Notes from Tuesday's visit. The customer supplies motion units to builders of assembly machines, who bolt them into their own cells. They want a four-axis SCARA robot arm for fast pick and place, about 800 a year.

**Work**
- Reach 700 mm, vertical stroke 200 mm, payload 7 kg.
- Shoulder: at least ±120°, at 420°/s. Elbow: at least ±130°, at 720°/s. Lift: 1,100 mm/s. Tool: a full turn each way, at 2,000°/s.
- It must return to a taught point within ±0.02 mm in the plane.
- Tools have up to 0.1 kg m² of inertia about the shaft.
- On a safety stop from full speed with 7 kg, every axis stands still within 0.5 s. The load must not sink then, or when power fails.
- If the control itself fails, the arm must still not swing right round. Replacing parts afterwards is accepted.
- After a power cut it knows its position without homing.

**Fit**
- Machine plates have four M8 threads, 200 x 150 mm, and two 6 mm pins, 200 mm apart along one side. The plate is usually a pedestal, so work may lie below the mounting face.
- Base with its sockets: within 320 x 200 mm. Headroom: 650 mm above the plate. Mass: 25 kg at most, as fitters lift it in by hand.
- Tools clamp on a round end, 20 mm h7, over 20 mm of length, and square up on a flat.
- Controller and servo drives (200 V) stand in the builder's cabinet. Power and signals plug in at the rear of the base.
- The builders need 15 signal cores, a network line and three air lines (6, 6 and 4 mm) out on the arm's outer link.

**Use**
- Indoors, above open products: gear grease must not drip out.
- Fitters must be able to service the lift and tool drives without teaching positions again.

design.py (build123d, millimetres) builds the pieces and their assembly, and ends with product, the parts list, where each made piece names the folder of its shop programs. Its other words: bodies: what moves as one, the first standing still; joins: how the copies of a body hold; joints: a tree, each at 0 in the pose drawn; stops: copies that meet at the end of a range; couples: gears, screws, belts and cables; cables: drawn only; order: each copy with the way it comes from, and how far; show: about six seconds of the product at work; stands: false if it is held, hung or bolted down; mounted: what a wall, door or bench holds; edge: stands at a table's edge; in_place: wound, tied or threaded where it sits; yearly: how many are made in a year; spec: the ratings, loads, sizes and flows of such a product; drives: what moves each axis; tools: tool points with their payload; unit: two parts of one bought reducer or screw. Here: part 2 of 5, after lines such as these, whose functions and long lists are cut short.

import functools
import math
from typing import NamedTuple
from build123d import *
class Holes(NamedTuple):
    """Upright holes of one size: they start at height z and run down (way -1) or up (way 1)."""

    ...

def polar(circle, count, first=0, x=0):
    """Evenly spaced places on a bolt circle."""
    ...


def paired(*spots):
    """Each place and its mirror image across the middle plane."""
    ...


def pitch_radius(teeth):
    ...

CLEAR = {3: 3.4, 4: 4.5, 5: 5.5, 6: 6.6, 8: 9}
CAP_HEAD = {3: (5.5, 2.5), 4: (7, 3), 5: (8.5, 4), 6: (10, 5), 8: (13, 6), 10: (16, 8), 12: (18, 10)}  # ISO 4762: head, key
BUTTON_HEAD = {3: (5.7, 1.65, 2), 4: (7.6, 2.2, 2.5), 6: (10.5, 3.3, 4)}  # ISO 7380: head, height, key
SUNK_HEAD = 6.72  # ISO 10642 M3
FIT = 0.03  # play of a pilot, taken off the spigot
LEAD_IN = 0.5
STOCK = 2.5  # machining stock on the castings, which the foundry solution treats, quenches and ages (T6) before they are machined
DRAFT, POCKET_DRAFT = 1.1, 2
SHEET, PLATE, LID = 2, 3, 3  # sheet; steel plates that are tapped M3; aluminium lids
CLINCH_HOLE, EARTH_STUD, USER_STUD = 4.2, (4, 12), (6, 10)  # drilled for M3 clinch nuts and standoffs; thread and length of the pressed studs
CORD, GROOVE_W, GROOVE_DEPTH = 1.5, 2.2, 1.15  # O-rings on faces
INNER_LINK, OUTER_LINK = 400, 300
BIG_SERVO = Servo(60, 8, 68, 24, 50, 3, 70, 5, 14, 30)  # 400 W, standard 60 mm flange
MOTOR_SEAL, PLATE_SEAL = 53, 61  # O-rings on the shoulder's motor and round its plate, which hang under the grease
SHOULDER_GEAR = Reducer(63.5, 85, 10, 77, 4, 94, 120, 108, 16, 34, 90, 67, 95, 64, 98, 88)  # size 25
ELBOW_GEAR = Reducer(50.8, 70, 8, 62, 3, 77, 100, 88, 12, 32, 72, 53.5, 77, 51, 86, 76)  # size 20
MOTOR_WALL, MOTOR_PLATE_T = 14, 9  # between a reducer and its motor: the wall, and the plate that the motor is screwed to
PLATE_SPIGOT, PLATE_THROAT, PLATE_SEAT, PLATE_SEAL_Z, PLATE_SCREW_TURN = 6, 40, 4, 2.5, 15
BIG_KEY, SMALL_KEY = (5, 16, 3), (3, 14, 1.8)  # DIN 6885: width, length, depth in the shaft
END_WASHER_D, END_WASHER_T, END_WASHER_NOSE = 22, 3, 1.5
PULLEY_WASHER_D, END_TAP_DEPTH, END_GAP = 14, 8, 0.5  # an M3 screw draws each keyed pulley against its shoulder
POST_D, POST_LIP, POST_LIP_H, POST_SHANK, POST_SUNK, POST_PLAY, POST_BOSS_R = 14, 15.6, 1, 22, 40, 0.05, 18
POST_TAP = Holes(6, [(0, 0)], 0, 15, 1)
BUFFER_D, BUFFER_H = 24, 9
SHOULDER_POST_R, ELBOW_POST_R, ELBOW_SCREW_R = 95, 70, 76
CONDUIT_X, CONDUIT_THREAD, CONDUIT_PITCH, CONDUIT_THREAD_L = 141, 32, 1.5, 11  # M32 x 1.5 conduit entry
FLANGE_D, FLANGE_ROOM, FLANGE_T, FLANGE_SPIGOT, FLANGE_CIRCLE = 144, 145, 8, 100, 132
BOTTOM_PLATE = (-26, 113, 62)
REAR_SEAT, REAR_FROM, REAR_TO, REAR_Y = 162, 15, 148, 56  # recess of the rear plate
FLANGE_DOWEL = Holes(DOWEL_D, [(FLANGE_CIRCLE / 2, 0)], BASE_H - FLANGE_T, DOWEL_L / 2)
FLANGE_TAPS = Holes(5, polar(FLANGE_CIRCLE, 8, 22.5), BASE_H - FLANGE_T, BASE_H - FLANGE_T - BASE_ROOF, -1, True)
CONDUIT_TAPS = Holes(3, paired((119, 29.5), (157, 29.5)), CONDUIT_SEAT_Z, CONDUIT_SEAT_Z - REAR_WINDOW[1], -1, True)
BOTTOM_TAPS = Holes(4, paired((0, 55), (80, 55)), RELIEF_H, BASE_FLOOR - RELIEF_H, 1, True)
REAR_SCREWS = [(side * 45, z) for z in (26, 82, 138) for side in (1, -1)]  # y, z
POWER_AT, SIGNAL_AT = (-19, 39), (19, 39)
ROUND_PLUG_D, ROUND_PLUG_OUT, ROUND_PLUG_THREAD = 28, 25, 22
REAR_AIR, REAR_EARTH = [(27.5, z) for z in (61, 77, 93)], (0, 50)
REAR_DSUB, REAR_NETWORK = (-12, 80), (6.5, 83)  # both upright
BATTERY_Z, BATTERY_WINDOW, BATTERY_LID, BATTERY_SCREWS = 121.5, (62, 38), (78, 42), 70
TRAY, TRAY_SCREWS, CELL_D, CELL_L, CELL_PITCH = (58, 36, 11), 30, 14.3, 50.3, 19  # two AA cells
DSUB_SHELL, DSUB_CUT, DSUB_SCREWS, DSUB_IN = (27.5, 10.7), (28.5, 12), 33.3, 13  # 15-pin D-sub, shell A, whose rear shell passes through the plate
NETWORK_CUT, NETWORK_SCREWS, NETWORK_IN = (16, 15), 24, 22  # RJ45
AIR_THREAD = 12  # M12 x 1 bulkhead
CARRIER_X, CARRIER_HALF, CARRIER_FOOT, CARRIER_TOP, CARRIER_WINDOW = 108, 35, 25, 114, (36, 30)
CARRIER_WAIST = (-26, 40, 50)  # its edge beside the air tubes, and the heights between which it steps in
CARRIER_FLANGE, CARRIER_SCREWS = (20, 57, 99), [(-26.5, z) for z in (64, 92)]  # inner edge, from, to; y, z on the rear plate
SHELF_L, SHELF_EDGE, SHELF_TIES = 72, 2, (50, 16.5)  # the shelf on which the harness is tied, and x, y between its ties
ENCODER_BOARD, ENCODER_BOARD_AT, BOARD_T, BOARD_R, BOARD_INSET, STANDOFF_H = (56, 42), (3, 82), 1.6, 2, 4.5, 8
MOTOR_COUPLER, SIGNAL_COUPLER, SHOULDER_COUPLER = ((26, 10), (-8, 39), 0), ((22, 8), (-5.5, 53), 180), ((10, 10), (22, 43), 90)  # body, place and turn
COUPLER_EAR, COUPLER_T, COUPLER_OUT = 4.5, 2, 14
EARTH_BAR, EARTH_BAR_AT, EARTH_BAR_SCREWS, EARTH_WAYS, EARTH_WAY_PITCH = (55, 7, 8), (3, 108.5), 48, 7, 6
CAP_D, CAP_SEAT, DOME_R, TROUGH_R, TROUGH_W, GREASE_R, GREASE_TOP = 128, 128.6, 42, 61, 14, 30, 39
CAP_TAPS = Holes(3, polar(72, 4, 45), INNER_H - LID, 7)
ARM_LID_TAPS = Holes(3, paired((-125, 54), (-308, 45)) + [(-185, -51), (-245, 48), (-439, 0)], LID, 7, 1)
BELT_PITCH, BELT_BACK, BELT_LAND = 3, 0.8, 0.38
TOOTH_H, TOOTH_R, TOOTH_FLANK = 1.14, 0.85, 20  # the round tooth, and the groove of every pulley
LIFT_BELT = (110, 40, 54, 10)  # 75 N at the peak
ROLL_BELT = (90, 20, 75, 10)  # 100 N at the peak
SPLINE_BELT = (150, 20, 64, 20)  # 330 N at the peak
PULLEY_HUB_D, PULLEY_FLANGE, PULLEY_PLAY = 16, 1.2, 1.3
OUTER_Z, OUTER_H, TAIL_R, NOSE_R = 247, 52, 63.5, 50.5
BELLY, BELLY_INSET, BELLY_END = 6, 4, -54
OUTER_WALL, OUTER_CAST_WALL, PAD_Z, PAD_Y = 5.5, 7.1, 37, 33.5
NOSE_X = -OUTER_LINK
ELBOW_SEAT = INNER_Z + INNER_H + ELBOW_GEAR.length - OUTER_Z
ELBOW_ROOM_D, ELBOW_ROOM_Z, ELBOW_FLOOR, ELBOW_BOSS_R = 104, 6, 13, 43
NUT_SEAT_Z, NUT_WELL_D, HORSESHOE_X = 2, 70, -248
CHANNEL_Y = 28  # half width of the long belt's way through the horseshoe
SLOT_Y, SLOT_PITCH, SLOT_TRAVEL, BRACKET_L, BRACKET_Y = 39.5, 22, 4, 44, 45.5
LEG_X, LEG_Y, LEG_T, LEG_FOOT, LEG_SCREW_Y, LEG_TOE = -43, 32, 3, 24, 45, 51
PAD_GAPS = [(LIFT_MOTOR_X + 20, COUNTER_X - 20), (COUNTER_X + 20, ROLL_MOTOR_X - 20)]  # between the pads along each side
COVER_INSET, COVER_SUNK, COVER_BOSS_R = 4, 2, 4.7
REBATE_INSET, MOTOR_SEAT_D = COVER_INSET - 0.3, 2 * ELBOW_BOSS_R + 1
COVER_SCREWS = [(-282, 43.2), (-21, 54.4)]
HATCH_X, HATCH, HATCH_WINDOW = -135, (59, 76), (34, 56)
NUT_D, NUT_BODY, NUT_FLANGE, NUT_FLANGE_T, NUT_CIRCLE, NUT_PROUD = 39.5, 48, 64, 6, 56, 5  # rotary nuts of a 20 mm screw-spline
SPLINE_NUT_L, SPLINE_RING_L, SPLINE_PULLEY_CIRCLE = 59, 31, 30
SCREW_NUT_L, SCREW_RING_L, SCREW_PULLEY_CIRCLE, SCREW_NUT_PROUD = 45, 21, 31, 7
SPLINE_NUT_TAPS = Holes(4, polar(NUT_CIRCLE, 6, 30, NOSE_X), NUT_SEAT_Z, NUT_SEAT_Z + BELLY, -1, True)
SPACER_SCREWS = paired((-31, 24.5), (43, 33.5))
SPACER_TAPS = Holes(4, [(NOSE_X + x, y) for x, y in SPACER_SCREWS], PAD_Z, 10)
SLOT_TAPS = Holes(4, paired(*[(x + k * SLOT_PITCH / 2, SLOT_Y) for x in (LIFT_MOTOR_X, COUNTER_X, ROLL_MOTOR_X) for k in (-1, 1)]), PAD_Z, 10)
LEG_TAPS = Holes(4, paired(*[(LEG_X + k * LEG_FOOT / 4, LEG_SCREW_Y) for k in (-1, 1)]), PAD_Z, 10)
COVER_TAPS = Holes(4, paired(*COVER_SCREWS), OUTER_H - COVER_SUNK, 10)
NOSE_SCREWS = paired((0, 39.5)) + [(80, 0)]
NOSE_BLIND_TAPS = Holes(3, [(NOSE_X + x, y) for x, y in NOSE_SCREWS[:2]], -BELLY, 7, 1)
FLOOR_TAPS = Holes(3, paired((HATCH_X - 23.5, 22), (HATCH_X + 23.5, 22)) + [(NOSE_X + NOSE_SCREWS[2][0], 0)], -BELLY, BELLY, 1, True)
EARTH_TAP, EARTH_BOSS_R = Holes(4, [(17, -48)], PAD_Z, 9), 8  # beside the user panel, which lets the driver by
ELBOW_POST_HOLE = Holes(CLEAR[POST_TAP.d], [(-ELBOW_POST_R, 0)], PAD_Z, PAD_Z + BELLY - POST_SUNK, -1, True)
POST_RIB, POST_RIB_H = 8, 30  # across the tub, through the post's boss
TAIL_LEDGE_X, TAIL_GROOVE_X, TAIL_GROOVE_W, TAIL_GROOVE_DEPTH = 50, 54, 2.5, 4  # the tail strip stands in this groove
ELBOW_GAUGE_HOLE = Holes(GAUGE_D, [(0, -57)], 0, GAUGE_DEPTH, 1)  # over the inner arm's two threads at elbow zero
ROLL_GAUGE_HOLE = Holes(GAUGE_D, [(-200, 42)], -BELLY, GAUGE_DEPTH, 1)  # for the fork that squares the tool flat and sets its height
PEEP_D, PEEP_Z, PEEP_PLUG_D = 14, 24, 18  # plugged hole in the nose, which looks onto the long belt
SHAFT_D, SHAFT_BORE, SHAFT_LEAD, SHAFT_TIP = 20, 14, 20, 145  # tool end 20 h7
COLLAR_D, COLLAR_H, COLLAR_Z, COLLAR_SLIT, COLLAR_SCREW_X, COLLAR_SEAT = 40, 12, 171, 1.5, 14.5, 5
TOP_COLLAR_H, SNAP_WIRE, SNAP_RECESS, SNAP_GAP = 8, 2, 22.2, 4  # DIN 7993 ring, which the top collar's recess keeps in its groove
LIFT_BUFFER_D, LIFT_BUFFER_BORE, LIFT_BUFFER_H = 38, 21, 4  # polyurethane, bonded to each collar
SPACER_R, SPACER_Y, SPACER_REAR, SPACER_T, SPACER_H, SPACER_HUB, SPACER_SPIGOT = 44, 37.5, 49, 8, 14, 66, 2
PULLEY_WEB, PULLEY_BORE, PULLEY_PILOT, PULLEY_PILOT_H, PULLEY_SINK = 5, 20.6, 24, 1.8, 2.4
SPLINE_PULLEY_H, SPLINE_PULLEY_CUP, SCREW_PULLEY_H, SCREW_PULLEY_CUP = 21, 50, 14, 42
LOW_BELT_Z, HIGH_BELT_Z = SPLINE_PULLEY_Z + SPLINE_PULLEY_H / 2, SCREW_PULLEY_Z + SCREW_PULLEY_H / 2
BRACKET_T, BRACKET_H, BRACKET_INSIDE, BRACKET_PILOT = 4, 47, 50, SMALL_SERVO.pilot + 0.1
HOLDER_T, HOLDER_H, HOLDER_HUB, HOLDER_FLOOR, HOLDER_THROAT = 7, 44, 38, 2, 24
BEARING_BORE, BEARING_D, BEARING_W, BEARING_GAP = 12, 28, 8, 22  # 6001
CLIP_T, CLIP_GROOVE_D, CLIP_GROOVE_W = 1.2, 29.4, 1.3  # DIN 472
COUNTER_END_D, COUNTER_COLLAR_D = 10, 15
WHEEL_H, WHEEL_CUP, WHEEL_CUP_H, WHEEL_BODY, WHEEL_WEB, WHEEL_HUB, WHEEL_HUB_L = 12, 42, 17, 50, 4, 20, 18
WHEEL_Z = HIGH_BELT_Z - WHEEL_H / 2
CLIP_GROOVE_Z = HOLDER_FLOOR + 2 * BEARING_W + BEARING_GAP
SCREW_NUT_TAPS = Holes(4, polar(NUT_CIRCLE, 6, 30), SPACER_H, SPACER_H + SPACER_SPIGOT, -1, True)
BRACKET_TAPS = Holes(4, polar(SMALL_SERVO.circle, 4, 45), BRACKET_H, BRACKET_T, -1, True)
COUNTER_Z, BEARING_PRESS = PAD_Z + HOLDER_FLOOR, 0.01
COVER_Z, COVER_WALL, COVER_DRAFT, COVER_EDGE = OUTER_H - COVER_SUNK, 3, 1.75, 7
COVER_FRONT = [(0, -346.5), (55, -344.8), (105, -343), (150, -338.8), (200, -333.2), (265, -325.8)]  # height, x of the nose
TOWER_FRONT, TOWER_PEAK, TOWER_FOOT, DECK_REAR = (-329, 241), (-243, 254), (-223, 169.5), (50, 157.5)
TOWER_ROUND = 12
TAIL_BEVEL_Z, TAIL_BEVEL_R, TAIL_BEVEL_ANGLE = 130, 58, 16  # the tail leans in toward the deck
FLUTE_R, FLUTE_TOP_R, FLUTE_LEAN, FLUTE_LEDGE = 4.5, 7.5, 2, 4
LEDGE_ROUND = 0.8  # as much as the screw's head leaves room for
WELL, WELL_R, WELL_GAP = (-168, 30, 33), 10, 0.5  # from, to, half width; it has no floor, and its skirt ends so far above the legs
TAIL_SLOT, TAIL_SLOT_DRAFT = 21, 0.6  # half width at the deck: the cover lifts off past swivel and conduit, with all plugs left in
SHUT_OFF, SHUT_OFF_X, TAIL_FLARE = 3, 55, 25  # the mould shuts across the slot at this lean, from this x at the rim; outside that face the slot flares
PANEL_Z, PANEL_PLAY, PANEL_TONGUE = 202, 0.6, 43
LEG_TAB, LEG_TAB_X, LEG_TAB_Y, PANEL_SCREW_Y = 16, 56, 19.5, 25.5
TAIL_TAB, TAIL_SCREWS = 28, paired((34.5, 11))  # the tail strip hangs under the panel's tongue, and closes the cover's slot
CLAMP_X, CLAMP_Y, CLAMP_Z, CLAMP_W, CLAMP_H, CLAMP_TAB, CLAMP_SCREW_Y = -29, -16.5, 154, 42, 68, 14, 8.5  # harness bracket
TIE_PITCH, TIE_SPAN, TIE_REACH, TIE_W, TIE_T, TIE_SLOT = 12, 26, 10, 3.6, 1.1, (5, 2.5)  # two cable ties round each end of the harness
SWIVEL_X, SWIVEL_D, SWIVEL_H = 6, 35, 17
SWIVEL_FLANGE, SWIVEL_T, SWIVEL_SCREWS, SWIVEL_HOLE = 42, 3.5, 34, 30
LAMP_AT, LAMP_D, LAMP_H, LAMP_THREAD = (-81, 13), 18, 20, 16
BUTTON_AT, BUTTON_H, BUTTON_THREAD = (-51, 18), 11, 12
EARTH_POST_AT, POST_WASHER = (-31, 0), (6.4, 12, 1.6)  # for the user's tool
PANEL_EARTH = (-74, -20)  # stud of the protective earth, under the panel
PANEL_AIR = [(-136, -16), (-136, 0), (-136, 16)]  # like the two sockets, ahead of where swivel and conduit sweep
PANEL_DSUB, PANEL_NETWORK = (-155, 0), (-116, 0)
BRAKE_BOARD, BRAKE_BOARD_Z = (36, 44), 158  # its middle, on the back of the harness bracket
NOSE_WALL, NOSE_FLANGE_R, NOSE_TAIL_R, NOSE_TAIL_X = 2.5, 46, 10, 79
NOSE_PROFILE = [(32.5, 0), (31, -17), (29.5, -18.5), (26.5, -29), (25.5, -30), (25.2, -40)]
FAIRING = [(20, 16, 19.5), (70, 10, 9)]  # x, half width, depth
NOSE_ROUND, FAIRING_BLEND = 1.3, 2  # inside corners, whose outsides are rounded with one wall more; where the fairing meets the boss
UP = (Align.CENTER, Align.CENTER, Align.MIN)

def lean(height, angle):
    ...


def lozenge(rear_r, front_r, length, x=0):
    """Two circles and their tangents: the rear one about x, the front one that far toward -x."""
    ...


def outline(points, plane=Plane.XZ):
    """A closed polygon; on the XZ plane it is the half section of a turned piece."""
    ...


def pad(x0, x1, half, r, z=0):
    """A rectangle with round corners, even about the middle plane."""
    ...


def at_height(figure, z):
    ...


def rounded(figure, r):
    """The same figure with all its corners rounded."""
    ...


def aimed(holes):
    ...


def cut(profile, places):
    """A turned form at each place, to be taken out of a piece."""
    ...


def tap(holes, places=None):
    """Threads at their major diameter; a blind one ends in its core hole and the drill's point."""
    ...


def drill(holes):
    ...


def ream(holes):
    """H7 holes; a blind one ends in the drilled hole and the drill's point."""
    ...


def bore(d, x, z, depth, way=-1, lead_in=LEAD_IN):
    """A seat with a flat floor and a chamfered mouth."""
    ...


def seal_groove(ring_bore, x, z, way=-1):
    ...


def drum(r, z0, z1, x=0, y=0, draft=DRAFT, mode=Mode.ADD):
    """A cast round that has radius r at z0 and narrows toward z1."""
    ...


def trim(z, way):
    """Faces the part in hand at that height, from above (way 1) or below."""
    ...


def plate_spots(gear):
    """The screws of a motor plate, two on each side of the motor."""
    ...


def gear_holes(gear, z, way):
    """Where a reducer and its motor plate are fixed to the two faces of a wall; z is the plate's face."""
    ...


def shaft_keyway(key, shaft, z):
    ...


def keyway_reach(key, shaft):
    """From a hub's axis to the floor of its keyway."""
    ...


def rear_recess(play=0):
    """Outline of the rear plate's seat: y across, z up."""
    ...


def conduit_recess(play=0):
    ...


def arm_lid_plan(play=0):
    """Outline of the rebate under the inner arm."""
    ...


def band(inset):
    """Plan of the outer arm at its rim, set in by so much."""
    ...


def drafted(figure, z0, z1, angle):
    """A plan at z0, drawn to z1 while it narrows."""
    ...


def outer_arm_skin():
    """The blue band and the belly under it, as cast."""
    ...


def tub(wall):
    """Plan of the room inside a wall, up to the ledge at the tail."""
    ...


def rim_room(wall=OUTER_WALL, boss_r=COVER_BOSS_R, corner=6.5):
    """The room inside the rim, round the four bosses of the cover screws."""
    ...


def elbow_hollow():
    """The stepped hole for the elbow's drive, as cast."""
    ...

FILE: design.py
@functools.cache
def outer_arm_casting():
    """A tub with pads along its sides, a horseshoe round the spline nut and a boss for the elbow drive."""
    top, shelf = OUTER_H + STOCK, PAD_Z + STOCK
    well_r, far, (boss_x, boss_y) = NUT_WELL_D / 2 - 2, 2 * TAIL_R, COVER_SCREWS[1]
    side = [(NOSE_X, well_r), (HORSESHOE_X, CHANNEL_Y), (HORSESHOE_X + 12, PAD_Y)]
    for x0, x1 in PAD_GAPS:
        side += [(x0, PAD_Y), (x0, far), (x1, far), (x1, PAD_Y)]
    side += [(boss_x - 9, PAD_Y), (boss_x - 9, boss_y - 7), (boss_x + 7, boss_y - 7), (boss_x + 7, far), (far, far)]
    with BuildSketch() as low:
        add(outline(side + [(x, -y) for x, y in side[::-1]], Plane.XY))
        with Locations((NOSE_X, 0)):
            Circle(well_r)
        add(tub(OUTER_CAST_WALL + 0.6), mode=Mode.INTERSECT)
    with BuildPart() as room:
        add(drafted(rounded(low.sketch, 3.4), shelf, 0, 1.5))
        fillet(room.edges().group_by(Axis.Z)[0], 2)
        add(drafted(rim_room(OUTER_CAST_WALL, COVER_BOSS_R + OUTER_CAST_WALL - OUTER_WALL, 5), top, shelf, 1.5))
    with BuildPart() as casting:
        add(outer_arm_skin())
        add(room.part, mode=Mode.SUBTRACT)
        drum(NUT_WELL_D / 2 + 6, -1, NUT_SEAT_Z + STOCK, NOSE_X, draft=20)
        drum(TAIL_R - 3, 0, ELBOW_FLOOR, draft=3)
        add(drafted(pad(BELLY_END - 8, 0, PAD_Y + 5, 3), 0, ELBOW_FLOOR, 3))  # ties the elbow's floor to the belly
        drum(POST_BOSS_R + 1, 0, shelf, -ELBOW_POST_R, draft=POCKET_DRAFT)
        add(drafted(pad(-ELBOW_POST_R - POST_RIB / 2, POST_RIB / 2 - ELBOW_POST_R, PAD_Y + 5, 2), 0, POST_RIB_H, POCKET_DRAFT))
        drum(EARTH_BOSS_R + 1, 1, shelf, *EARTH_TAP.spots[0], draft=3)
        drum(ELBOW_BOSS_R + 1, 1, ELBOW_SEAT + MOTOR_WALL + STOCK, draft=3)
        drum(NUT_BODY / 2 - STOCK, NUT_SEAT_Z + STOCK, -BELLY - STOCK, NOSE_X, draft=3, mode=Mode.SUBTRACT)
        add(elbow_hollow(), mode=Mode.SUBTRACT)
    return casting.part


def hatch_window():
    return pad(HATCH_X - HATCH_WINDOW[0] / 2, HATCH_X + HATCH_WINDOW[0] / 2, HATCH_WINDOW[1] / 2, 7)


def tail_slot_half(z):
    """Half width of the cover's slot, so high above the outer arm's lower edge."""
    return TAIL_SLOT + lean(PANEL_Z - z, TAIL_SLOT_DRAFT)


def tail_groove():
    with BuildSketch() as plan:
        with Locations((TAIL_GROOVE_X, 0)):
            SlotCenterToCenter(2 * (tail_slot_half(COVER_Z) - PANEL_PLAY), TAIL_GROOVE_W, rotation=90)
    return plan.sketch


def make_outer_arm():
    motor_z = ELBOW_SEAT + MOTOR_WALL
    with BuildPart() as arm:
        add(outer_arm_casting())
        trim(-BELLY, -1)
        trim(OUTER_H, 1)
        extrude(at_height(band(REBATE_INSET), COVER_Z), 5, dir=(0, 0, 1), mode=Mode.SUBTRACT)  # rebate of the cover
        extrude(at_height(rim_room(), PAD_Z), 20, dir=(0, 0, 1), mode=Mode.SUBTRACT)
        for taps in (COVER_TAPS, SPACER_TAPS, SLOT_TAPS, LEG_TAPS, NOSE_BLIND_TAPS, FLOOR_TAPS, SPLINE_NUT_TAPS, EARTH_TAP):
            tap(taps)
        # seats of the spline nut and of the spacer, in line
        bore(NUT_WELL_D, NOSE_X, PAD_Z, PAD_Z - NUT_SEAT_Z)
        bore(NUT_BODY, NOSE_X, NUT_SEAT_Z, NUT_SEAT_Z + BELLY + 1)
        # elbow: the reducer from below, the motor from above
        bore(ELBOW_ROOM_D, 0, -1, ELBOW_ROOM_Z + 1, 1, lead_in=0)
        bore(ELBOW_GEAR.spline_d, 0, ELBOW_ROOM_Z, ELBOW_SEAT - ELBOW_ROOM_Z, 1)
        seal_groove(ELBOW_GEAR.inner_seal, 0, ELBOW_SEAT, 1)
        bore(MOTOR_SEAT_D, 0, PAD_Z + 1, PAD_Z + 1 - motor_z, lead_in=0)
        bore(ELBOW_GEAR.cam_way, 0, motor_z, MOTOR_WALL + 1)
        through, sinks, taps, dowel = gear_holes(ELBOW_GEAR, motor_z, -1)
        drill(through)
        drill(sinks)
        tap(taps)
        for holes in (dowel, ELBOW_GAUGE_HOLE, ROLL_GAUGE_HOLE):
            ream(holes)
        with Locations(Location((NOSE_X, 0, PEEP_Z), (0, -90, 0))):
            Cylinder(PEEP_D / 2, NOSE_R + 1, align=UP, mode=Mode.SUBTRACT)
        bore(POST_SHANK, -ELBOW_POST_R, -BELLY, POST_SUNK, 1)
        drill(ELBOW_POST_HOLE)
        extrude(at_height(tail_groove(), COVER_Z), -TAIL_GROOVE_DEPTH, mode=Mode.SUBTRACT)
        extrude(at_height(hatch_window(), -BELLY), BELLY + 1, mode=Mode.SUBTRACT)
    return arm.part


def cover_body(wall):
    """The cover's outside, or with a wall the room in it: a tapering hull under the line of tower and deck."""
    taper = (TAIL_R - NOSE_R) / OUTER_LINK
    sections = []
    for z, front in COVER_FRONT:
        rear_r = TAIL_R - COVER_INSET - lean(z, COVER_DRAFT) - wall
        length = (-front - wall - rear_r) / (1 - taper)
        sections.append(at_height(lozenge(rear_r, rear_r - taper * length, length), z))
    ahead = (TOWER_FRONT[0] - 30, TOWER_FRONT[1] - 30 * (TOWER_PEAK[1] - TOWER_FRONT[1]) / (TOWER_PEAK[0] - TOWER_FRONT[0]))
    behind = (DECK_REAR[0] + 30, DECK_REAR[1] + 30 * (DECK_REAR[1] - TOWER_FOOT[1]) / (DECK_REAR[0] - TOWER_FOOT[0]))
    with BuildSketch(Plane.XZ) as side:
        Polygon((ahead[0], -20), (behind[0], -20), behind, TOWER_FOOT, TOWER_PEAK, ahead, align=None)
        fillet(side.vertices().filter_by_position(Axis.X, TOWER_PEAK[0] - 1, TOWER_FOOT[0] + 1), TOWER_ROUND)
        if wall:
            offset(amount=-wall, kind=Kind.INTERSECTION)
    tail = TAIL_R - COVER_INSET - lean(TAIL_BEVEL_Z, COVER_DRAFT) - TAIL_BEVEL_R
    with BuildPart() as bevel:
        loft([at_height(lozenge(TAIL_BEVEL_R - wall, TAIL_R, 2 * OUTER_LINK, tail - lean(z - TAIL_BEVEL_Z, TAIL_BEVEL_ANGLE)), z) for z in (-1, COVER_FRONT[-1][0])], ruled=True)
        with Locations((WELL[0], 0, 0)):
            Box(2 * OUTER_LINK, 200, 600, align=(Align.MAX, Align.CENTER, Align.CENTER))
    with BuildPart() as hull:
        loft(sections)
        extrude(side.sketch, TAIL_R + 5, both=True, mode=Mode.INTERSECT)
        add(bevel.part, mode=Mode.INTERSECT)
        roof = [f for f in hull.faces() if f.bounding_box().min.Z > DECK_REAR[1] - 10]
        brink = [e for f in roof for e in f.edges() if sum(e.is_same(other) for g in roof for other in g.edges()) == 1]
        fillet(brink, COVER_EDGE - wall)
    return hull.part


def flutes(wall):
    """The four grooves that lead down to the cover's screws."""
    top = TOWER_PEAK[1] + 5
    forms = []
    for x, y in COVER_TAPS.spots:
        out = math.copysign(1, y)
        ends = []
        for z, r, shift in ((-1 if wall else FLUTE_LEDGE, FLUTE_R, 0), (top, FLUTE_TOP_R, FLUTE_LEAN)):
            with BuildSketch(Plane.XY.offset(z)) as end:
                with Locations((x, y + out * (15 - shift))):
                    SlotCenterToCenter(30, 2 * (r + wall), rotation=90)
            ends.append(end.sketch)
        with BuildPart() as form:
            loft(ends, ruled=True)
            if not wall:
                fillet(form.edges().group_by(Axis.Z)[0], LEDGE_ROUND)
        forms.append(form.part)
    return forms


SKIRT_Z = PANEL_Z + WELL_GAP - COVER_Z
PANEL_SCREWS = paired(*[(LEG_X + k * LEG_TAB_X, PANEL_SCREW_Y) for k in (-1, 1)])


def well_plan(more):
    x0, x1, half = WELL
    return pad(x0 - more, x1 + more, half + more, WELL_R + more)


def well(wall):
    """The shaft in the deck, whose skirt stands round the user panel."""
    return drafted(well_plan(wall), SKIRT_Z, SKIRT_Z + 25, -SHUT_OFF)


def tail_slot():
    """From the well back through the tail, and down to the rim."""
    side = [(tail_slot_half(z), z - COVER_Z) for z in (COVER_Z, PANEL_Z + 25)]
    with BuildPart() as slot:
        extrude(outline(side + [(-y, z) for y, z in side[::-1]], Plane.YZ), TAIL_R, dir=(1, 0, 0))
    return slot.part


def tail_mouth():
    """The slot's flared outer part, whose floor crosses the tail's wall from its outside at the rim to its inside at the bevel."""
    ends, reach = [], TAIL_R - SHUT_OFF_X
    for z in (-1, SKIRT_Z + 25):
        x, y = SHUT_OFF_X - lean(z, SHUT_OFF), tail_slot_half(COVER_Z + z)
        side = [(x, y), (x + reach, y + lean(reach, TAIL_FLARE))]
        ends.append(outline(side + [(u, -v) for u, v in side[::-1]], Plane.XY.offset(z)))
    with BuildPart() as mouth:
        loft(ends, ruled=True)
    return mouth.part


@functools.cache
def cover_skin():
    with BuildPart() as skin:
        add(cover_body(0))
        add(flutes(0), mode=Mode.SUBTRACT)
        add(well(0), mode=Mode.SUBTRACT)
        add(tail_mouth(), mode=Mode.SUBTRACT)
    return skin.part


@functools.cache
def cover_room():
    with BuildPart() as room:
        add(cover_body(COVER_WALL))
        for form in (well(COVER_WALL - 0.5), *flutes(COVER_WALL)):
            add(form, mode=Mode.SUBTRACT)
            fillet([e for e in room.edges(Select.NEW) if e.center().Z > 1], COVER_WALL / 2)
    return room.part


def make_cover():
    with BuildPart() as cover:
        add(cover_skin())
        add(cover_room(), mode=Mode.SUBTRACT)
        add(tail_slot(), mode=Mode.SUBTRACT)
        drill(Holes(CLEAR[4], COVER_TAPS.spots, 0, FLUTE_LEDGE, 1, True))
    return cover.part


def nose_boss(wall):
    """The stepped boss round the spline nut, or with a wall the room in it."""
    steps = [(wall - r, z + (wall / 2 if 0 < k < len(NOSE_PROFILE) - 1 else 0)) for k, (r, z) in enumerate(NOSE_PROFILE)]
    hollow = [z for _, z in steps[1 if wall else 2:-1:2]]  # the inside corner of each step
    with BuildPart() as boss:
        revolve(outline([(0, 0), *steps, (0, NOSE_PROFILE[-1][1])]), Axis.Z)
        fillet([e for e in boss.edges().filter_by(GeomType.CIRCLE) if round(e.center().Z, 2) in hollow], NOSE_ROUND)
    return boss.part


def nose_fairing(wall):
    """The boss's fairing toward the elbow, or with a wall the room in it."""
    (x0, y0, d0), (x1, y1, d1) = FAIRING
    x1 -= wall
    ends = [outline([(wall - y, 0), (y - wall, 0), (y - wall - 2, wall - d), (wall + 2 - y, wall - d)], Plane.YZ.offset(x)) for x, y, d in ((x0, y0, d0), (x1, y1, d1))]
    with BuildPart() as fairing:
        loft(ends, ruled=True)
        extrude(outline([(x1, 0), (x1 + 5, 0), (x1 + 5, -30), (x1 - 8, -30)]), 30, both=True, mode=Mode.SUBTRACT)
        fillet([e for e in fairing.edges() if e.center().Z < -1 and e.center().X > x0 + 1], NOSE_ROUND + NOSE_WALL - wall)
    return fairing.part


def nose_skin():
    with BuildPart() as skin:
        add(nose_fairing(0))
        add(nose_boss(0))
        fillet([e for e in skin.edges(Select.NEW) if e.center().Z < -1], FAIRING_BLEND)
        add(drafted(lozenge(NOSE_TAIL_R, NOSE_FLANGE_R, NOSE_TAIL_X, NOSE_TAIL_X), 0, -NOSE_WALL, 3))
        fillet([e for e in skin.edges(Select.NEW) if e.center().Z < -1], NOSE_ROUND)
    return skin.part


def nose_room():
    """The room in boss and fairing, whose mouth is rounded so that the wall stays even."""
    with BuildPart() as room:
        Box(2 * NOSE_TAIL_X, 2 * NOSE_FLANGE_R, 1, align=UP)
        add(nose_boss(NOSE_WALL))
        add(nose_fairing(NOSE_WALL))
        fillet(room.faces().filter_by(Plane.XY).sort_by(Axis.Z)[-2].inner_wires()[0].edges(), NOSE_ROUND + NOSE_WALL)
    return room.part


def make_nose_cover():
    with BuildPart() as cover:
        add(nose_skin())
        add(nose_room(), mode=Mode.SUBTRACT)
        drill(Holes(CLEAR[3], NOSE_SCREWS, 0, NOSE_WALL, -1, True))
    return cover.part


def make_motor_flange():
    """Carries the shoulder's motor plate below and its reducer above; z = 0 is the plate's seat."""
    top = MOTOR_WALL + SHOULDER_GEAR.spline_w
    rim, spigot, outer = top - FLANGE_T, (FLANGE_SPIGOT - FIT) / 2, FLANGE_D / 2
    with BuildPart() as flange:
        revolve(outline([(0, 0), (spigot - 1, 0), (spigot, 1), (spigot, rim), (outer, rim), (outer, top - LEAD_IN), (outer - LEAD_IN, top), (0, top)]), Axis.Z)
        bore(SHOULDER_GEAR.spline_d, 0, top, SHOULDER_GEAR.spline_w)
        bore(SHOULDER_GEAR.cam_way, 0, 0, MOTOR_WALL, 1, lead_in=1)
        seal_groove(SHOULDER_GEAR.inner_seal, 0, MOTOR_WALL)
        through, sinks, taps, dowel = gear_holes(SHOULDER_GEAR, 0, 1)
        drill(through)
        drill(sinks)
        tap(taps)
        ream(dowel)
        ream(FLANGE_DOWEL._replace(z=top, depth=FLANGE_T, through=True))
        drill(Holes(CLEAR[5], FLANGE_TAPS.spots, top, FLANGE_T, -1, True))
    return flange.part


MOTOR_TAPS = Holes(BIG_SERVO.screw, polar(BIG_SERVO.circle, 4, 45), 0, MOTOR_PLATE_T, 1, True)


def motor_plate(gear, sealed):
    """Lets motor and wave generator go in and come out as one, at the flexspline's toothed end; z = 0 is the motor's face."""
    outer, spigot, top = gear.plate_d / 2, (gear.cam_way - FIT) / 2, MOTOR_PLATE_T + PLATE_SPIGOT
    with BuildPart() as disc:
        revolve(outline([(PLATE_THROAT / 2, 0), (outer, 0), (outer, MOTOR_PLATE_T), (spigot, MOTOR_PLATE_T), (spigot, top - LEAD_IN), (spigot - LEAD_IN, top), (PLATE_THROAT / 2, top)]), Axis.Z)
        bore(BIG_SERVO.pilot, 0, 0, PLATE_SEAT, 1)
        tap(MOTOR_TAPS)
        drill(Holes(CLEAR[4], plate_spots(gear), 0, MOTOR_PLATE_T, 1, True))
        if sealed:
            seal_groove(MOTOR_SEAL, 0, 0, 1)
            z = MOTOR_PLATE_T + PLATE_SEAL_Z
            add(tube(gear.cam_way - 2 * GROOVE_DEPTH, gear.cam_way, z - GROOVE_W / 2, z + GROOVE_W / 2), mode=Mode.SUBTRACT)
    return disc.part


def make_shoulder_motor_plate():
    return motor_plate(SHOULDER_GEAR, True)


def make_elbow_motor_plate():
    return motor_plate(ELBOW_GEAR, False)


def make_end_washer():
    """Holds a wave generator against the motor shaft's shoulder."""
    nose, outer, hole = BIG_SERVO.shaft / 2 - 0.1, END_WASHER_D / 2, CLEAR[5] / 2
    with BuildPart() as washer:
        revolve(outline([(hole, -END_WASHER_NOSE), (nose - 0.3, -END_WASHER_NOSE), (nose, 0.3 - END_WASHER_NOSE), (nose, 0), (outer, 0), (outer, END_WASHER_T), (hole, END_WASHER_T)]), Axis.Z)
    return washer.part


POST_NECK = POST_SUNK + BUFFER_H
POST_L = POST_NECK + POST_LIP_H


def make_stop_post():
    """Solid, and drawn into its seat from the far side. Its small lip keeps the buffer on, and stays out of the stop screw's reach."""
    shank_r, r, lip = (POST_SHANK - POST_PLAY) / 2, POST_D / 2, POST_LIP / 2
    with BuildPart() as post:
        revolve(outline([(0, 0), (shank_r - LEAD_IN, 0), (shank_r, LEAD_IN), (shank_r, POST_SUNK), (r, POST_SUNK), (r, POST_NECK), (lip, POST_NECK), (lip, POST_L - LEAD_IN), (lip - LEAD_IN, POST_L), (0, POST_L)]), Axis.Z)
        tap(POST_TAP)
    return post.part


def make_stop_buffer():
    with BuildPart() as buffer:
        Cylinder(BUFFER_D / 2, BUFFER_H, align=UP)
        Cylinder(POST_D / 2, BUFFER_H, align=UP, mode=Mode.SUBTRACT)
    return buffer.part


def make_lift_buffer():
    with BuildPart() as buffer:
        Cylinder(LIFT_BUFFER_D / 2, LIFT_BUFFER_H, align=UP)
        Cylinder(LIFT_BUFFER_BORE / 2, LIFT_BUFFER_H, align=UP, mode=Mode.SUBTRACT)
    return buffer.part

def clamp_collar(height, screw, recess=0):
    """A slit ring that one screw draws shut."""
    with BuildPart() as collar:
        Cylinder(COLLAR_D / 2, height, align=UP)
        Cylinder(SHAFT_D / 2, height, align=UP, mode=Mode.SUBTRACT)
        chamfer(collar.edges().filter_by(GeomType.CIRCLE), LEAD_IN)
        if recess:
            bore(recess, 0, height, SNAP_WIRE, lead_in=0)
        Box(COLLAR_D, COLLAR_SLIT, height, align=(Align.MIN, Align.CENTER, Align.MIN), mode=Mode.SUBTRACT)
        far, hole = COLLAR_D / 2, CLEAR[screw] / 2
        with BuildSketch(Plane.XZ.offset(COLLAR_SEAT)):
            with Locations((COLLAR_SCREW_X + 5, height / 2)):
                SlotCenterToCenter(10, 2 * screw)
        extrude(amount=far, mode=Mode.SUBTRACT)
        add(cut([(0, -far), (hole, -far), (hole, 0), (screw / 2, 0), (screw / 2, far), (0, far)], [Location((COLLAR_SCREW_X, 0, height / 2), (-90, 0, 0))]), mode=Mode.SUBTRACT)
    return collar.part


def make_stop_collar():
    return clamp_collar(COLLAR_H, 4)


def make_top_collar():
    """Bears against the snap ring, so that shaft and load don't hang on its clamp."""
    return clamp_collar(TOP_COLLAR_H, 3, SNAP_RECESS)


def spacer_plan():
    with BuildSketch() as plan:
        Circle(SPACER_R)
        Rectangle(SPACER_REAR, 2 * SPACER_R, align=(Align.MIN, Align.CENTER))
        Rectangle(200, 2 * SPACER_Y, mode=Mode.INTERSECT)
    return rounded(plan.sketch, 4)


def make_nut_spacer():
    """Bridges the spline nut's pulley and carries the screw nut."""
    spigot = (NUT_WELL_D - FIT) / 2
    with BuildPart() as spacer:
        extrude(spacer_plan(), SPACER_T, dir=(0, 0, 1))
        Cylinder(SPACER_HUB / 2, SPACER_H, align=UP)
        revolve(outline([(0, 0), (spigot, 0), (spigot, LEAD_IN - SPACER_SPIGOT), (spigot - LEAD_IN, -SPACER_SPIGOT), (0, -SPACER_SPIGOT)]), Axis.Z)
        bore(NUT_BODY, 0, SPACER_H, SPACER_H + SPACER_SPIGOT)
        tap(SCREW_NUT_TAPS)
        drill(Holes(CLEAR[4], SPACER_SCREWS, SPACER_T, SPACER_T, -1, True))
    return spacer.part


def belt_tooth():
    """The round tooth: x = 0 is the belt's land, and the tooth points to -x."""
    flank, root = math.radians(TOOTH_FLANK), 0.3
    x, y = TOOTH_R - TOOTH_H - TOOTH_R * math.sin(flank), TOOTH_R * math.cos(flank)
    half = y + lean(root - x, TOOTH_FLANK)
    with BuildSketch() as figure:
        with BuildLine():
            Polyline((x, -y), (root, -half), (root, half), (x, y))
            ThreePointArc((x, y), (-TOOTH_H, 0), (x, -y))
        make_face()
    return figure.sketch


def toothed(teeth):
    """Section of a pulley, and of the toothed bar that it is cut from; a land faces -x."""
    r, groove = pitch_radius(teeth) - BELT_LAND, belt_tooth()
    with BuildSketch() as figure:
        Circle(r)
        with PolarLocations(r, teeth, 180 + 180 / teeth):
            add(groove, mode=Mode.SUBTRACT)
    return figure.sketch


def nut_pulley(teeth, height, cup, circle):
    """A toothed cup, screwed to the end of a rotary nut."""
    pilot = (PULLEY_PILOT - FIT) / 2
    with BuildPart() as pulley:
        extrude(toothed(teeth), height, dir=(0, 0, 1))
        revolve(outline([(0, 0), (pilot, 0), (pilot, 0.3 - PULLEY_PILOT_H), (pilot - 0.3, -PULLEY_PILOT_H), (0, -PULLEY_PILOT_H)]), Axis.Z)
        bore(cup, 0, height, height - PULLEY_WEB)
        bore(PULLEY_BORE, 0, PULLEY_WEB, PULLEY_WEB + PULLEY_PILOT_H, lead_in=0)
        drill(Holes(CLEAR[4], polar(circle, 4, 45), PULLEY_WEB, PULLEY_WEB, -1, True))
        drill(Holes(8, polar(circle, 4, 45), PULLEY_WEB, PULLEY_SINK))
    return pulley.part


def make_spline_nut_pulley():
    return nut_pulley(SPLINE_BELT[2], SPLINE_PULLEY_H, SPLINE_PULLEY_CUP, SPLINE_PULLEY_CIRCLE)


def make_screw_nut_pulley():
    return nut_pulley(LIFT_BELT[2], SCREW_PULLEY_H, SCREW_PULLEY_CUP, SCREW_PULLEY_CIRCLE)


def make_counter_wheel():
    """A toothed bell that hangs over the bearing holder, so that its belt pulls in the plane of the upper bearing."""
    with BuildPart() as wheel:
        extrude(toothed(ROLL_BELT[2]), WHEEL_H, dir=(0, 0, 1))
        Cylinder(WHEEL_BODY / 2, WHEEL_CUP_H + WHEEL_WEB, align=UP)
        Cylinder(WHEEL_HUB / 2, WHEEL_CUP_H + WHEEL_HUB_L, align=UP)
        bore(WHEEL_CUP, 0, 0, WHEEL_CUP_H, 1)
        bore(COUNTER_END_D, 0, WHEEL_CUP_H, WHEEL_HUB_L, 1, lead_in=0)
        with Locations((0, 0, WHEEL_CUP_H)):
            Box(keyway_reach(SMALL_KEY, COUNTER_END_D), SMALL_KEY[0], WHEEL_HUB_L, align=(Align.MIN, Align.CENTER, Align.MIN), mode=Mode.SUBTRACT)
    return wheel.part


def make_pulley_washer():
    """Under the end screw of each keyed pulley."""
    with BuildPart() as washer:
        Cylinder(PULLEY_WASHER_D / 2, SHEET, align=UP)
        Cylinder(CLEAR[3] / 2, SHEET, align=UP, mode=Mode.SUBTRACT)
    return washer.part


def pulley_half(belt):
    """From the middle of a stock pulley's teeth to the outside of a flange."""
    return (belt[3] + PULLEY_PLAY) / 2 + PULLEY_FLANGE


# The countershaft's shoulders and ends; z = 0 is the underside of its lower bearing
PINION_SEAT, WHEEL_SEAT = LOW_BELT_Z + pulley_half(SPLINE_BELT) - COUNTER_Z, WHEEL_Z + WHEEL_CUP_H - COUNTER_Z
COUNTER_FROM, COUNTER_TO = PINION_SEAT - 2 * pulley_half(SPLINE_BELT) + END_GAP, WHEEL_SEAT + WHEEL_HUB_L - END_GAP
COUNTER_KEYS = [(COUNTER_FROM + PINION_SEAT) / 2, (WHEEL_SEAT + COUNTER_TO) / 2]
COUNTER_TAPS = [Holes(3, [(0, 0)], COUNTER_FROM, END_TAP_DEPTH, 1), Holes(3, [(0, 0)], COUNTER_TO, END_TAP_DEPTH)]


def make_countershaft():
    """Between the two belts of the roll axis."""
    end, seat, collar, c = (COUNTER_END_D - 0.02) / 2, (BEARING_BORE + BEARING_PRESS) / 2, COUNTER_COLLAR_D / 2, LEAD_IN
    lower, upper = BEARING_W, BEARING_W + BEARING_GAP
    with BuildPart() as shaft:
        revolve(outline([(0, COUNTER_FROM), (end - c, COUNTER_FROM), (end, COUNTER_FROM + c), (end, PINION_SEAT), (seat - 0.3, PINION_SEAT), (seat, PINION_SEAT + 0.3), (seat, lower), (collar, lower), (collar, upper),
                         (seat, upper), (seat, WHEEL_SEAT - 0.3), (seat - 0.3, WHEEL_SEAT), (end, WHEEL_SEAT), (end, COUNTER_TO - c), (end - c, COUNTER_TO), (0, COUNTER_TO)]), Axis.Z)
        for z, taps in zip(COUNTER_KEYS, COUNTER_TAPS):
            shaft_keyway(SMALL_KEY, COUNTER_END_D, z)
            tap(taps)
    return shaft.part


SLOTS = paired((-SLOT_PITCH / 2, SLOT_Y), (SLOT_PITCH / 2, SLOT_Y))


def tension_slots():
    with BuildSketch() as slots:
        with Locations(*SLOTS):
            SlotCenterToCenter(SLOT_TRAVEL, CLEAR[4])
    return slots.sketch


def holder_plan():
    return pad(-HOLDER_HUB / 2 - 1, HOLDER_HUB / 2 + 1, BRACKET_Y, 4)


def make_bearing_holder():
    """Slides on its slots to tension the long belt."""
    with BuildPart() as holder:
        extrude(holder_plan(), HOLDER_T)
        Cylinder(HOLDER_HUB / 2, HOLDER_H, align=UP)
        bore(BEARING_D, 0, HOLDER_H, HOLDER_H - HOLDER_FLOOR)
        bore(HOLDER_THROAT, 0, HOLDER_FLOOR, HOLDER_FLOOR, lead_in=0)
        bore(CLIP_GROOVE_D, 0, CLIP_GROOVE_Z, CLIP_GROOVE_W, 1, lead_in=0)
        extrude(tension_slots(), HOLDER_T, mode=Mode.SUBTRACT)
    return holder.part


def make_bearing_spacer():
    """Keeps the outer rings of the countershaft's bearings apart."""
    inside, outside, c = HOLDER_THROAT / 2, (BEARING_D - 0.1) / 2, 0.3
    with BuildPart() as spacer:
        revolve(outline([(inside, 0), (outside - c, 0), (outside, c), (outside, BEARING_GAP - c), (outside - c, BEARING_GAP), (inside, BEARING_GAP)]), Axis.Z)
    return spacer.part


def strip(points, t, width):
    """A bent strip along x: the middle line of its section (y, z), bent at an inside radius of one thickness."""
    with BuildSketch(Plane.YZ) as section:
        with BuildLine():
            FilletPolyline(points, radius=1.5 * t)
        trace(line_width=t)
    with BuildPart() as form:
        extrude(section.sketch, width / 2, both=True)
    return form.part


def make_motor_bracket():
    """A hat that slides on its slots to tension a belt."""
    t, leg = BRACKET_T, (BRACKET_INSIDE + BRACKET_T) / 2
    half = [(BRACKET_Y, t / 2), (leg, t / 2), (leg, BRACKET_H - t / 2)]
    with BuildPart() as bracket:
        add(strip(half + [(-y, z) for y, z in half[::-1]], t, BRACKET_L))
        extrude(tension_slots(), t, mode=Mode.SUBTRACT)
        bore(BRACKET_PILOT, 0, BRACKET_H, t, lead_in=0)
        tap(BRACKET_TAPS)
    return bracket.part


def board_holes(size):
    return paired(*[(k * (size[0] / 2 - BOARD_INSET), size[1] / 2 - BOARD_INSET) for k in (-1, 1)])


LEG_H = PANEL_Z - PAD_Z
LEG_SIDE = [(LEG_FOOT / 2, 40), (LEG_TAB_X + LEG_TAB / 2, LEG_H - 16)]  # where the leg starts and ends its flare
LEG_FORK = [(LEG_TAB_X - LEG_TAB / 2, LEG_H - 10), (24, LEG_H - 24)]
LEG_WINDOW = [(0, 44), (42, LEG_H - 34), (-42, LEG_H - 34)]
LEG_FOOT_HOLES = Holes(CLEAR[4], [(k * LEG_FOOT / 4, LEG_SCREW_Y - LEG_Y) for k in (-1, 1)], 0, LEG_T, 1, True)
LEG_TAB_HOLES = Holes(CLINCH_HOLE, [(k * LEG_TAB_X, PANEL_SCREW_Y - LEG_Y) for k in (-1, 1)], LEG_H, LEG_T, -1, True)


def leg_window():
    return rounded(outline(LEG_WINDOW, Plane.XY), 5)


def make_panel_leg():
    """A fork with a foot that points out and two tabs that point in; y = 0 is its inner face."""
    t = LEG_T
    half = [(LEG_FOOT / 2, -1), *LEG_SIDE, (LEG_SIDE[1][0], LEG_H + 1), (LEG_FORK[0][0], LEG_H + 1), *LEG_FORK]
    with BuildPart() as leg:
        add(strip([(LEG_TOE - LEG_Y, t / 2), (t / 2, t / 2), (t / 2, LEG_H - t / 2), (LEG_TAB_Y - LEG_Y, LEG_H - t / 2)], t, 200))
        extrude(outline(half + [(-x, z) for x, z in half[::-1]]), 30, both=True, mode=Mode.INTERSECT)
        extrude(Plane.XZ * leg_window(), t + 1, both=True, mode=Mode.SUBTRACT)
        drill(LEG_FOOT_HOLES)
        drill(LEG_TAB_HOLES)
    return leg.part


# The tail strip's middle line, from its tab to its foot: y behind the elbow axis, z from the panel's underside
TAIL_KNEE = (TAIL_GROOVE_X - lean(TAIL_BEVEL_Z, COVER_DRAFT), COVER_Z + TAIL_BEVEL_Z - PANEL_Z)
TAIL_FOOT = TAIL_GROOVE_DEPTH - PANEL_PLAY
TAIL_LINE = [(TAIL_TAB, -SHEET / 2), (TAIL_KNEE[0] - lean(-TAIL_KNEE[1] - SHEET / 2, TAIL_BEVEL_ANGLE), -SHEET / 2), TAIL_KNEE, (TAIL_GROOVE_X + lean(TAIL_FOOT, COVER_DRAFT), COVER_Z - TAIL_FOOT - PANEL_Z)]
TAIL_HALF, TAIL_FOOT_HALF = (tail_slot_half(z) - PANEL_PLAY for z in (PANEL_Z, COVER_Z))
TAIL_HOLES = Holes(CLINCH_HOLE, [(y, x) for x, y in TAIL_SCREWS], 0, SHEET, -1, True)


def make_tail_strip():
    """Follows the cover's tail and fills its slot."""
    half = [(TAIL_HALF, 1), (TAIL_HALF, TAIL_KNEE[1]), (TAIL_FOOT_HALF, TAIL_LINE[-1][1] - 1)]
    with BuildPart() as tail:
        add(strip(TAIL_LINE, SHEET, 2 * TAIL_R))
        extrude(outline(half + [(-x, z) for x, z in half[::-1]]), TAIL_R, both=True, mode=Mode.INTERSECT)
        drill(TAIL_HOLES)
    return tail.part


def tie_slots(x, y):
    """The four slots for two ties that stand side by side about that place."""
    return [(x + i * TIE_PITCH / 2, y + k * (TIE_SPAN + TIE_SLOT[1]) / 2) for i in (-1, 1) for k in (-1, 1)]


CLAMP_SCREWS = [(k * TIE_PITCH / 2, CLAMP_SCREW_Y) for k in (-1, 1)]
CLAMP_SLOTS = tie_slots(0, CLAMP_Z - PANEL_Z)
CLAMP_STANDOFFS = [(x, BRAKE_BOARD_Z - PANEL_Z + z) for x, z in board_holes(BRAKE_BOARD)]


def make_harness_bracket():
    """An angle under the user panel, with all lines tied to its face y = 0 and the brake board on its back."""
    t = SHEET
    with BuildPart() as bracket:
        add(strip([(CLAMP_TAB, -t / 2), (-t / 2, -t / 2), (-t / 2, -CLAMP_H)], t, CLAMP_W))
        drill(Holes(CLEAR[3], CLAMP_SCREWS, 0, t, -1, True))
        with BuildSketch(Plane.XZ):
            with Locations(*CLAMP_SLOTS):
                Rectangle(*TIE_SLOT)
            with Locations(*CLAMP_STANDOFFS):
                Circle(CLINCH_HOLE / 2)
        extrude(amount=t + 1, both=True, mode=Mode.SUBTRACT)
    return bracket.part


def either_side(at, pitch, turn=0):
    """The two screws of a panel socket."""
    return [(at[0] + k * pitch / 2 * (turn != 90), at[1] + k * pitch / 2 * (turn == 90)) for k in (-1, 1)]


def plate(face, t, rounds=(), windows=(), turn=0):
    """A flat sheet with round holes (diameter, places) and windows (size, place)."""
    with BuildPart() as sheet:
        with BuildSketch():
            add(face)
            for d, spots in rounds:
                with Locations(*spots):
                    Circle(d / 2, mode=Mode.SUBTRACT)
            for size, at in windows:
                with Locations(at):
                    RectangleRounded(*size, 1, rotation=turn, mode=Mode.SUBTRACT)
        extrude(amount=t)
    return sheet.part


SWIVEL_SPOTS = paired(*[(SWIVEL_X + k * SWIVEL_SCREWS / 2, SWIVEL_SCREWS / 2) for k in (-1, 1)])
PANEL_SOCKET_SCREWS = (either_side(PANEL_DSUB, DSUB_SCREWS, 90), either_side(PANEL_NETWORK, NETWORK_SCREWS, 90))
REAR_SOCKET_SCREWS = (either_side(REAR_DSUB, DSUB_SCREWS, 90), either_side(REAR_NETWORK, NETWORK_SCREWS, 90))
BATTERY_AT = (0, BATTERY_Z)
PANEL_TAPS = Holes(3, SWIVEL_SPOTS + [(CLAMP_X + x, CLAMP_Y - y) for x, y in CLAMP_SCREWS] + sum(PANEL_SOCKET_SCREWS, []), PLATE, PLATE, -1, True)
REAR_TAPS = Holes(3, either_side(BATTERY_AT, BATTERY_SCREWS) + sum(REAR_SOCKET_SCREWS, []), PLATE, PLATE, -1, True)
PANEL_STUD_HOLES = [Holes(stud[0], [spot], PLATE, PLATE, -1, True) for stud, spot in ((EARTH_STUD, PANEL_EARTH), (USER_STUD, EARTH_POST_AT))]
REAR_STUD_HOLE = Holes(EARTH_STUD[0], [REAR_EARTH], PLATE, PLATE, -1, True)
COUPLERS = (MOTOR_COUPLER, SIGNAL_COUPLER, SHOULDER_COUPLER)
COUPLER_SCREWS = [spot for size, at, turn in COUPLERS for spot in either_side(at, size[0] + 2 * COUPLER_EAR, turn)]
BAR_SCREWS = either_side(EARTH_BAR_AT, EARTH_BAR_SCREWS)
ENCODER_STANDOFFS = [(ENCODER_BOARD_AT[0] + x, ENCODER_BOARD_AT[1] + y) for x, y in board_holes(ENCODER_BOARD)]
CARRIER_HOLES = Holes(CLINCH_HOLE, ENCODER_STANDOFFS + COUPLER_SCREWS + BAR_SCREWS, SHEET, SHEET, -1, True)
CARRIER_DEPTH = REAR_SEAT - CARRIER_X
FLANGE_HOLES = Holes(CLINCH_HOLE, [(-y, z) for y, z in CARRIER_SCREWS], -CARRIER_DEPTH, SHEET, 1, True)
CARRIER_WINDOWS = [(CARRIER_WINDOW, ENCODER_BOARD_AT), *(((w + 0.6, h + 0.6), at) for (w, h), at, _ in COUPLERS)]
CARRIER_HEEL, CARRIER_SIDE = CARRIER_FOOT + 2 * SHEET, CARRIER_HALF - 2 * SHEET  # where the face runs into its two bends
CARRIER_EDGE = [(CARRIER_WAIST[0], CARRIER_TOP), (CARRIER_WAIST[0], CARRIER_WAIST[2]), (-CARRIER_HALF, CARRIER_WAIST[1])]
CARRIER_TAPER = 8  # the arm keeps its height for so far from the face and from the flange


def make_board_carrier():
    """A face for encoder board, couplers and earth bar, a shelf for the harness, and an arm back to the rear plate; z = 0 is the back of the face."""
    t, (tip, low, high), middle = SHEET, CARRIER_FLANGE, CARRIER_HALF - SHEET / 2
    side = [(CARRIER_HEEL, t + 1), (CARRIER_HEEL, t - CARRIER_TAPER), (low, CARRIER_TAPER - CARRIER_DEPTH), (low, -CARRIER_DEPTH - 1), (high, -CARRIER_DEPTH - 1), (high, CARRIER_TAPER - CARRIER_DEPTH),
            (CARRIER_TOP, t - CARRIER_TAPER), (CARRIER_TOP, t + 1)]
    with BuildPart() as arm:
        with Locations(Rot(0, 0, -90)):
            add(strip([(CARRIER_SIDE - 1, t / 2), (middle, t / 2), (middle, t / 2 - CARRIER_DEPTH), (tip, t / 2 - CARRIER_DEPTH)], t, 2 * CARRIER_TOP))
        extrude(outline(side, Plane.YZ), CARRIER_HALF + 1, both=True, mode=Mode.INTERSECT)
    with BuildPart() as carrier:
        extrude(outline([(CARRIER_SIDE, CARRIER_HEEL), (CARRIER_SIDE, CARRIER_TOP), *CARRIER_EDGE, (-CARRIER_HALF, CARRIER_HEEL)], Plane.XY), t)
        add(arm.part)
        with Locations(((SHELF_EDGE - CARRIER_HALF) / 2, 0)):
            add(strip([(CARRIER_HEEL + 1, t / 2), (CARRIER_FOOT + t / 2, t / 2), (CARRIER_FOOT + t / 2, SHELF_L)], t, SHELF_EDGE + CARRIER_HALF))
        with BuildSketch():
            for size, at in CARRIER_WINDOWS:
                with Locations(at):
                    RectangleRounded(*size, 1)
        extrude(amount=t, mode=Mode.SUBTRACT)
        with BuildSketch(Plane.ZX.offset(CARRIER_FOOT)):
            with Locations(*tie_slots(CARRIER_X - SHELF_TIES[0], -SHELF_TIES[1])):
                Rectangle(*TIE_SLOT)
        extrude(amount=t, mode=Mode.SUBTRACT)
        drill(CARRIER_HOLES)
        drill(FLANGE_HOLES)
    return carrier.part


def user_panel_blank():
    rounds = [(CLEAR[3], PANEL_SCREWS + TAIL_SCREWS), (SWIVEL_HOLE, [(SWIVEL_X, 0)]), (LAMP_THREAD + 0.3, [LAMP_AT]), (BUTTON_THREAD + 0.3, [BUTTON_AT]), (AIR_THREAD + 0.3, PANEL_AIR)]
    with BuildSketch() as plan:
        add(well_plan(-PANEL_PLAY))
        add(pad(0, PANEL_TONGUE, TAIL_HALF, 1))
    return plate(plan.sketch, PLATE, rounds, [(DSUB_CUT, PANEL_DSUB), (NETWORK_CUT, PANEL_NETWORK)], 90)


def make_user_panel():
    with BuildPart() as panel:
        add(user_panel_blank())
        tap(PANEL_TAPS)
        for holes in PANEL_STUD_HOLES:
            drill(holes)
    return panel.part


def rear_plate_blank():
    rounds = [(CLEAR[4], REAR_SCREWS), (CLEAR[3], CARRIER_SCREWS), (ROUND_PLUG_THREAD + 0.3, [POWER_AT, SIGNAL_AT]), (AIR_THREAD + 0.3, REAR_AIR)]
    return plate(rear_recess(1.5), PLATE, rounds, [(DSUB_CUT, REAR_DSUB), (NETWORK_CUT, REAR_NETWORK), (BATTERY_WINDOW[::-1], BATTERY_AT)], 90)


def make_rear_plate():
    with BuildPart() as rear:
        add(rear_plate_blank())
        tap(REAR_TAPS)
        drill(REAR_STUD_HOLE)
    return rear.part


def make_battery_lid():
    """Comes off with the cells on its back."""
    return plate(pad(-BATTERY_LID[0] / 2, BATTERY_LID[0] / 2, BATTERY_LID[1] / 2, 3), SHEET, [(CLEAR[3], either_side((0, 0), BATTERY_SCREWS) + either_side((0, 0), TRAY_SCREWS))])


def make_bottom_plate():
    return plate(pad(*BOTTOM_PLATE, 6), SHEET, [(CLEAR[4], BOTTOM_TAPS.spots)])


HATCH_SCREWS = [(x - HATCH_X, y) for x, y in FLOOR_TAPS.spots[:4]]


def make_belt_hatch():
    return plate(pad(-HATCH[0] / 2, HATCH[0] / 2, HATCH[1] / 2, 5), SHEET, [(CLEAR[3], HATCH_SCREWS)])


def countersunk(blank, spots, z, way):
    """A lid with sunk holes for M3 screws, drilled from its face at z."""
    head, hole = SUNK_HEAD / 2 + 0.05, CLEAR[3] / 2
    with BuildPart() as lid:
        add(blank)
        add(cut([(0, 0), (head, 0), (hole, head - hole), (hole, LID), (0, LID)], aimed(Holes(3, spots, z, LID, way))), mode=Mode.SUBTRACT)
    return lid.part


def shoulder_cap_blank():
    with BuildPart() as disc:
        Cylinder(CAP_D / 2, LID, align=UP)
    return disc.part


def make_shoulder_cap():
    """Flush lid over the shoulder's screws."""
    return countersunk(shoulder_cap_blank(), CAP_TAPS.spots, LID, -1)


def conduit_plate_blank():
    return plate(conduit_recess(0.4), LID, [(CONDUIT_THREAD + 0.3, [(CONDUIT_X, 0)])])


def make_conduit_plate():
    """Flush lid in the base's deck, which comes and goes with the harness."""
    return countersunk(conduit_plate_blank(), CONDUIT_TAPS.spots, LID, -1)


def arm_lid_blank():
    return plate(arm_lid_plan(0.4), LID)


def make_arm_lid():
    """Flush lid under the inner arm's ribs and the elbow's screws."""
    return countersunk(arm_lid_blank(), ARM_LID_TAPS.spots, 0, 1)


def bare_board(size):
    return plate(pad(-size[0] / 2, size[0] / 2, size[1] / 2, BOARD_R), BOARD_T, [(3.2, board_holes(size))])


def make_encoder_board():
    """Passes the encoder lines on, earths their screens through its four screws, and backs them up from two cells."""
    return bare_board(ENCODER_BOARD)


def make_brake_board():
    """Opens the lift and roll brakes from the controller or from the release button."""
    return bare_board(BRAKE_BOARD)


# Bought pieces


def socket_in(key, z, depth):
    with BuildSketch(Plane.XY.offset(z)) as hexagon:
        RegularPolygon(key / 2, 6, major_radius=False)
    extrude(hexagon.sketch, -depth, mode=Mode.SUBTRACT)


def shank(d, length):
    tip = min(0.12 * d, 0.6)
    return [(d / 2, tip - length), (d / 2 - tip, -length), (0, -length)]


@functools.cache
def make_cap_screw(d, length, washer=0):
    """ISO 4762; with a washer, that is captive under the head."""
    head, key = CAP_HEAD[d]
    under = [(head / 2, washer), (1.125 * d, washer), (1.125 * d, 0)] if washer else [(head / 2, 0)]
    with BuildPart() as screw:
        revolve(outline([(0, d + washer), (head / 2 - 0.1 * d, d + washer), (head / 2, 0.9 * d + washer), *under, (d / 2, 0), *shank(d, length - washer)]), Axis.Z)
        socket_in(key, d + washer, 0.55 * d)
    return screw.part


@functools.cache
def make_button_screw(d, length):
    head, high, key = BUTTON_HEAD[d]
    with BuildPart() as screw:
        with BuildSketch(Plane.XZ):
            with BuildLine():
                Polyline((head / 2, 0.15 * high), (head / 2, 0), (d / 2, 0), *shank(d, length), (0, high), (0.65 * key, high))
                RadiusArc((0.65 * key, high), (head / 2, 0.15 * high), 0.6 * head)
            make_face()
        revolve(axis=Axis.Z)
        socket_in(key, high, 0.6 * high)
    return screw.part


def make_sunk_screw(length=8):
    with BuildPart() as screw:
        revolve(outline([(0, 0), (SUNK_HEAD / 2, 0), (1.5, 1.5 - SUNK_HEAD / 2), *shank(3, length)]), Axis.Z)
        socket_in(2, 0, 1.1)
    return screw.part


def make_set_screw(d, length):
    with BuildPart() as screw:
        revolve(outline([(0, 0), (d / 2, 0), *shank(d, length)]), Axis.Z)
        socket_in(d / 2, 0, d / 2)
    return screw.part


def tube(inside, outside, z0, z1):
    with BuildPart() as ring:
        revolve(outline([(inside / 2, z0), (outside / 2, z0), (outside / 2, z1), (inside / 2, z1)]), Axis.Z)
    return ring.part


def make_clinch_nut():
    """M3; z = 0 is the sheet's face. Its knurl and undercut are left off"""
    with BuildPart() as nut:
        revolve(outline([(1.5, -0.9), (CLINCH_HOLE / 2, -0.9), (CLINCH_HOLE / 2, 0), (3.15, 0), (3.15, 1.5), (1.5, 1.5)]), Axis.Z)
    return nut.part


def make_stud(d, length):
    """z = 0 is the plate's far face. Its ribbed head, pressed in flush, is left off"""
    with BuildPart() as stud:
        revolve(outline([(0, 0), (d / 2, 0), *[(r, -z) for r, z in shank(d, length)]]), Axis.Z)
    return stud.part


def make_lock_nut():
    """ISO 10511 M4."""
    with BuildPart() as nut:
        with BuildSketch():
            RegularPolygon(3.5, 6, major_radius=False)
        extrude(amount=3.2)
        with Locations((0, 0, 3.2)):
            Cone(3.3, 2.8, 1.8, align=UP)
        Cylinder(EARTH_STUD[0] / 2, 5, align=UP, mode=Mode.SUBTRACT)
    return nut.part
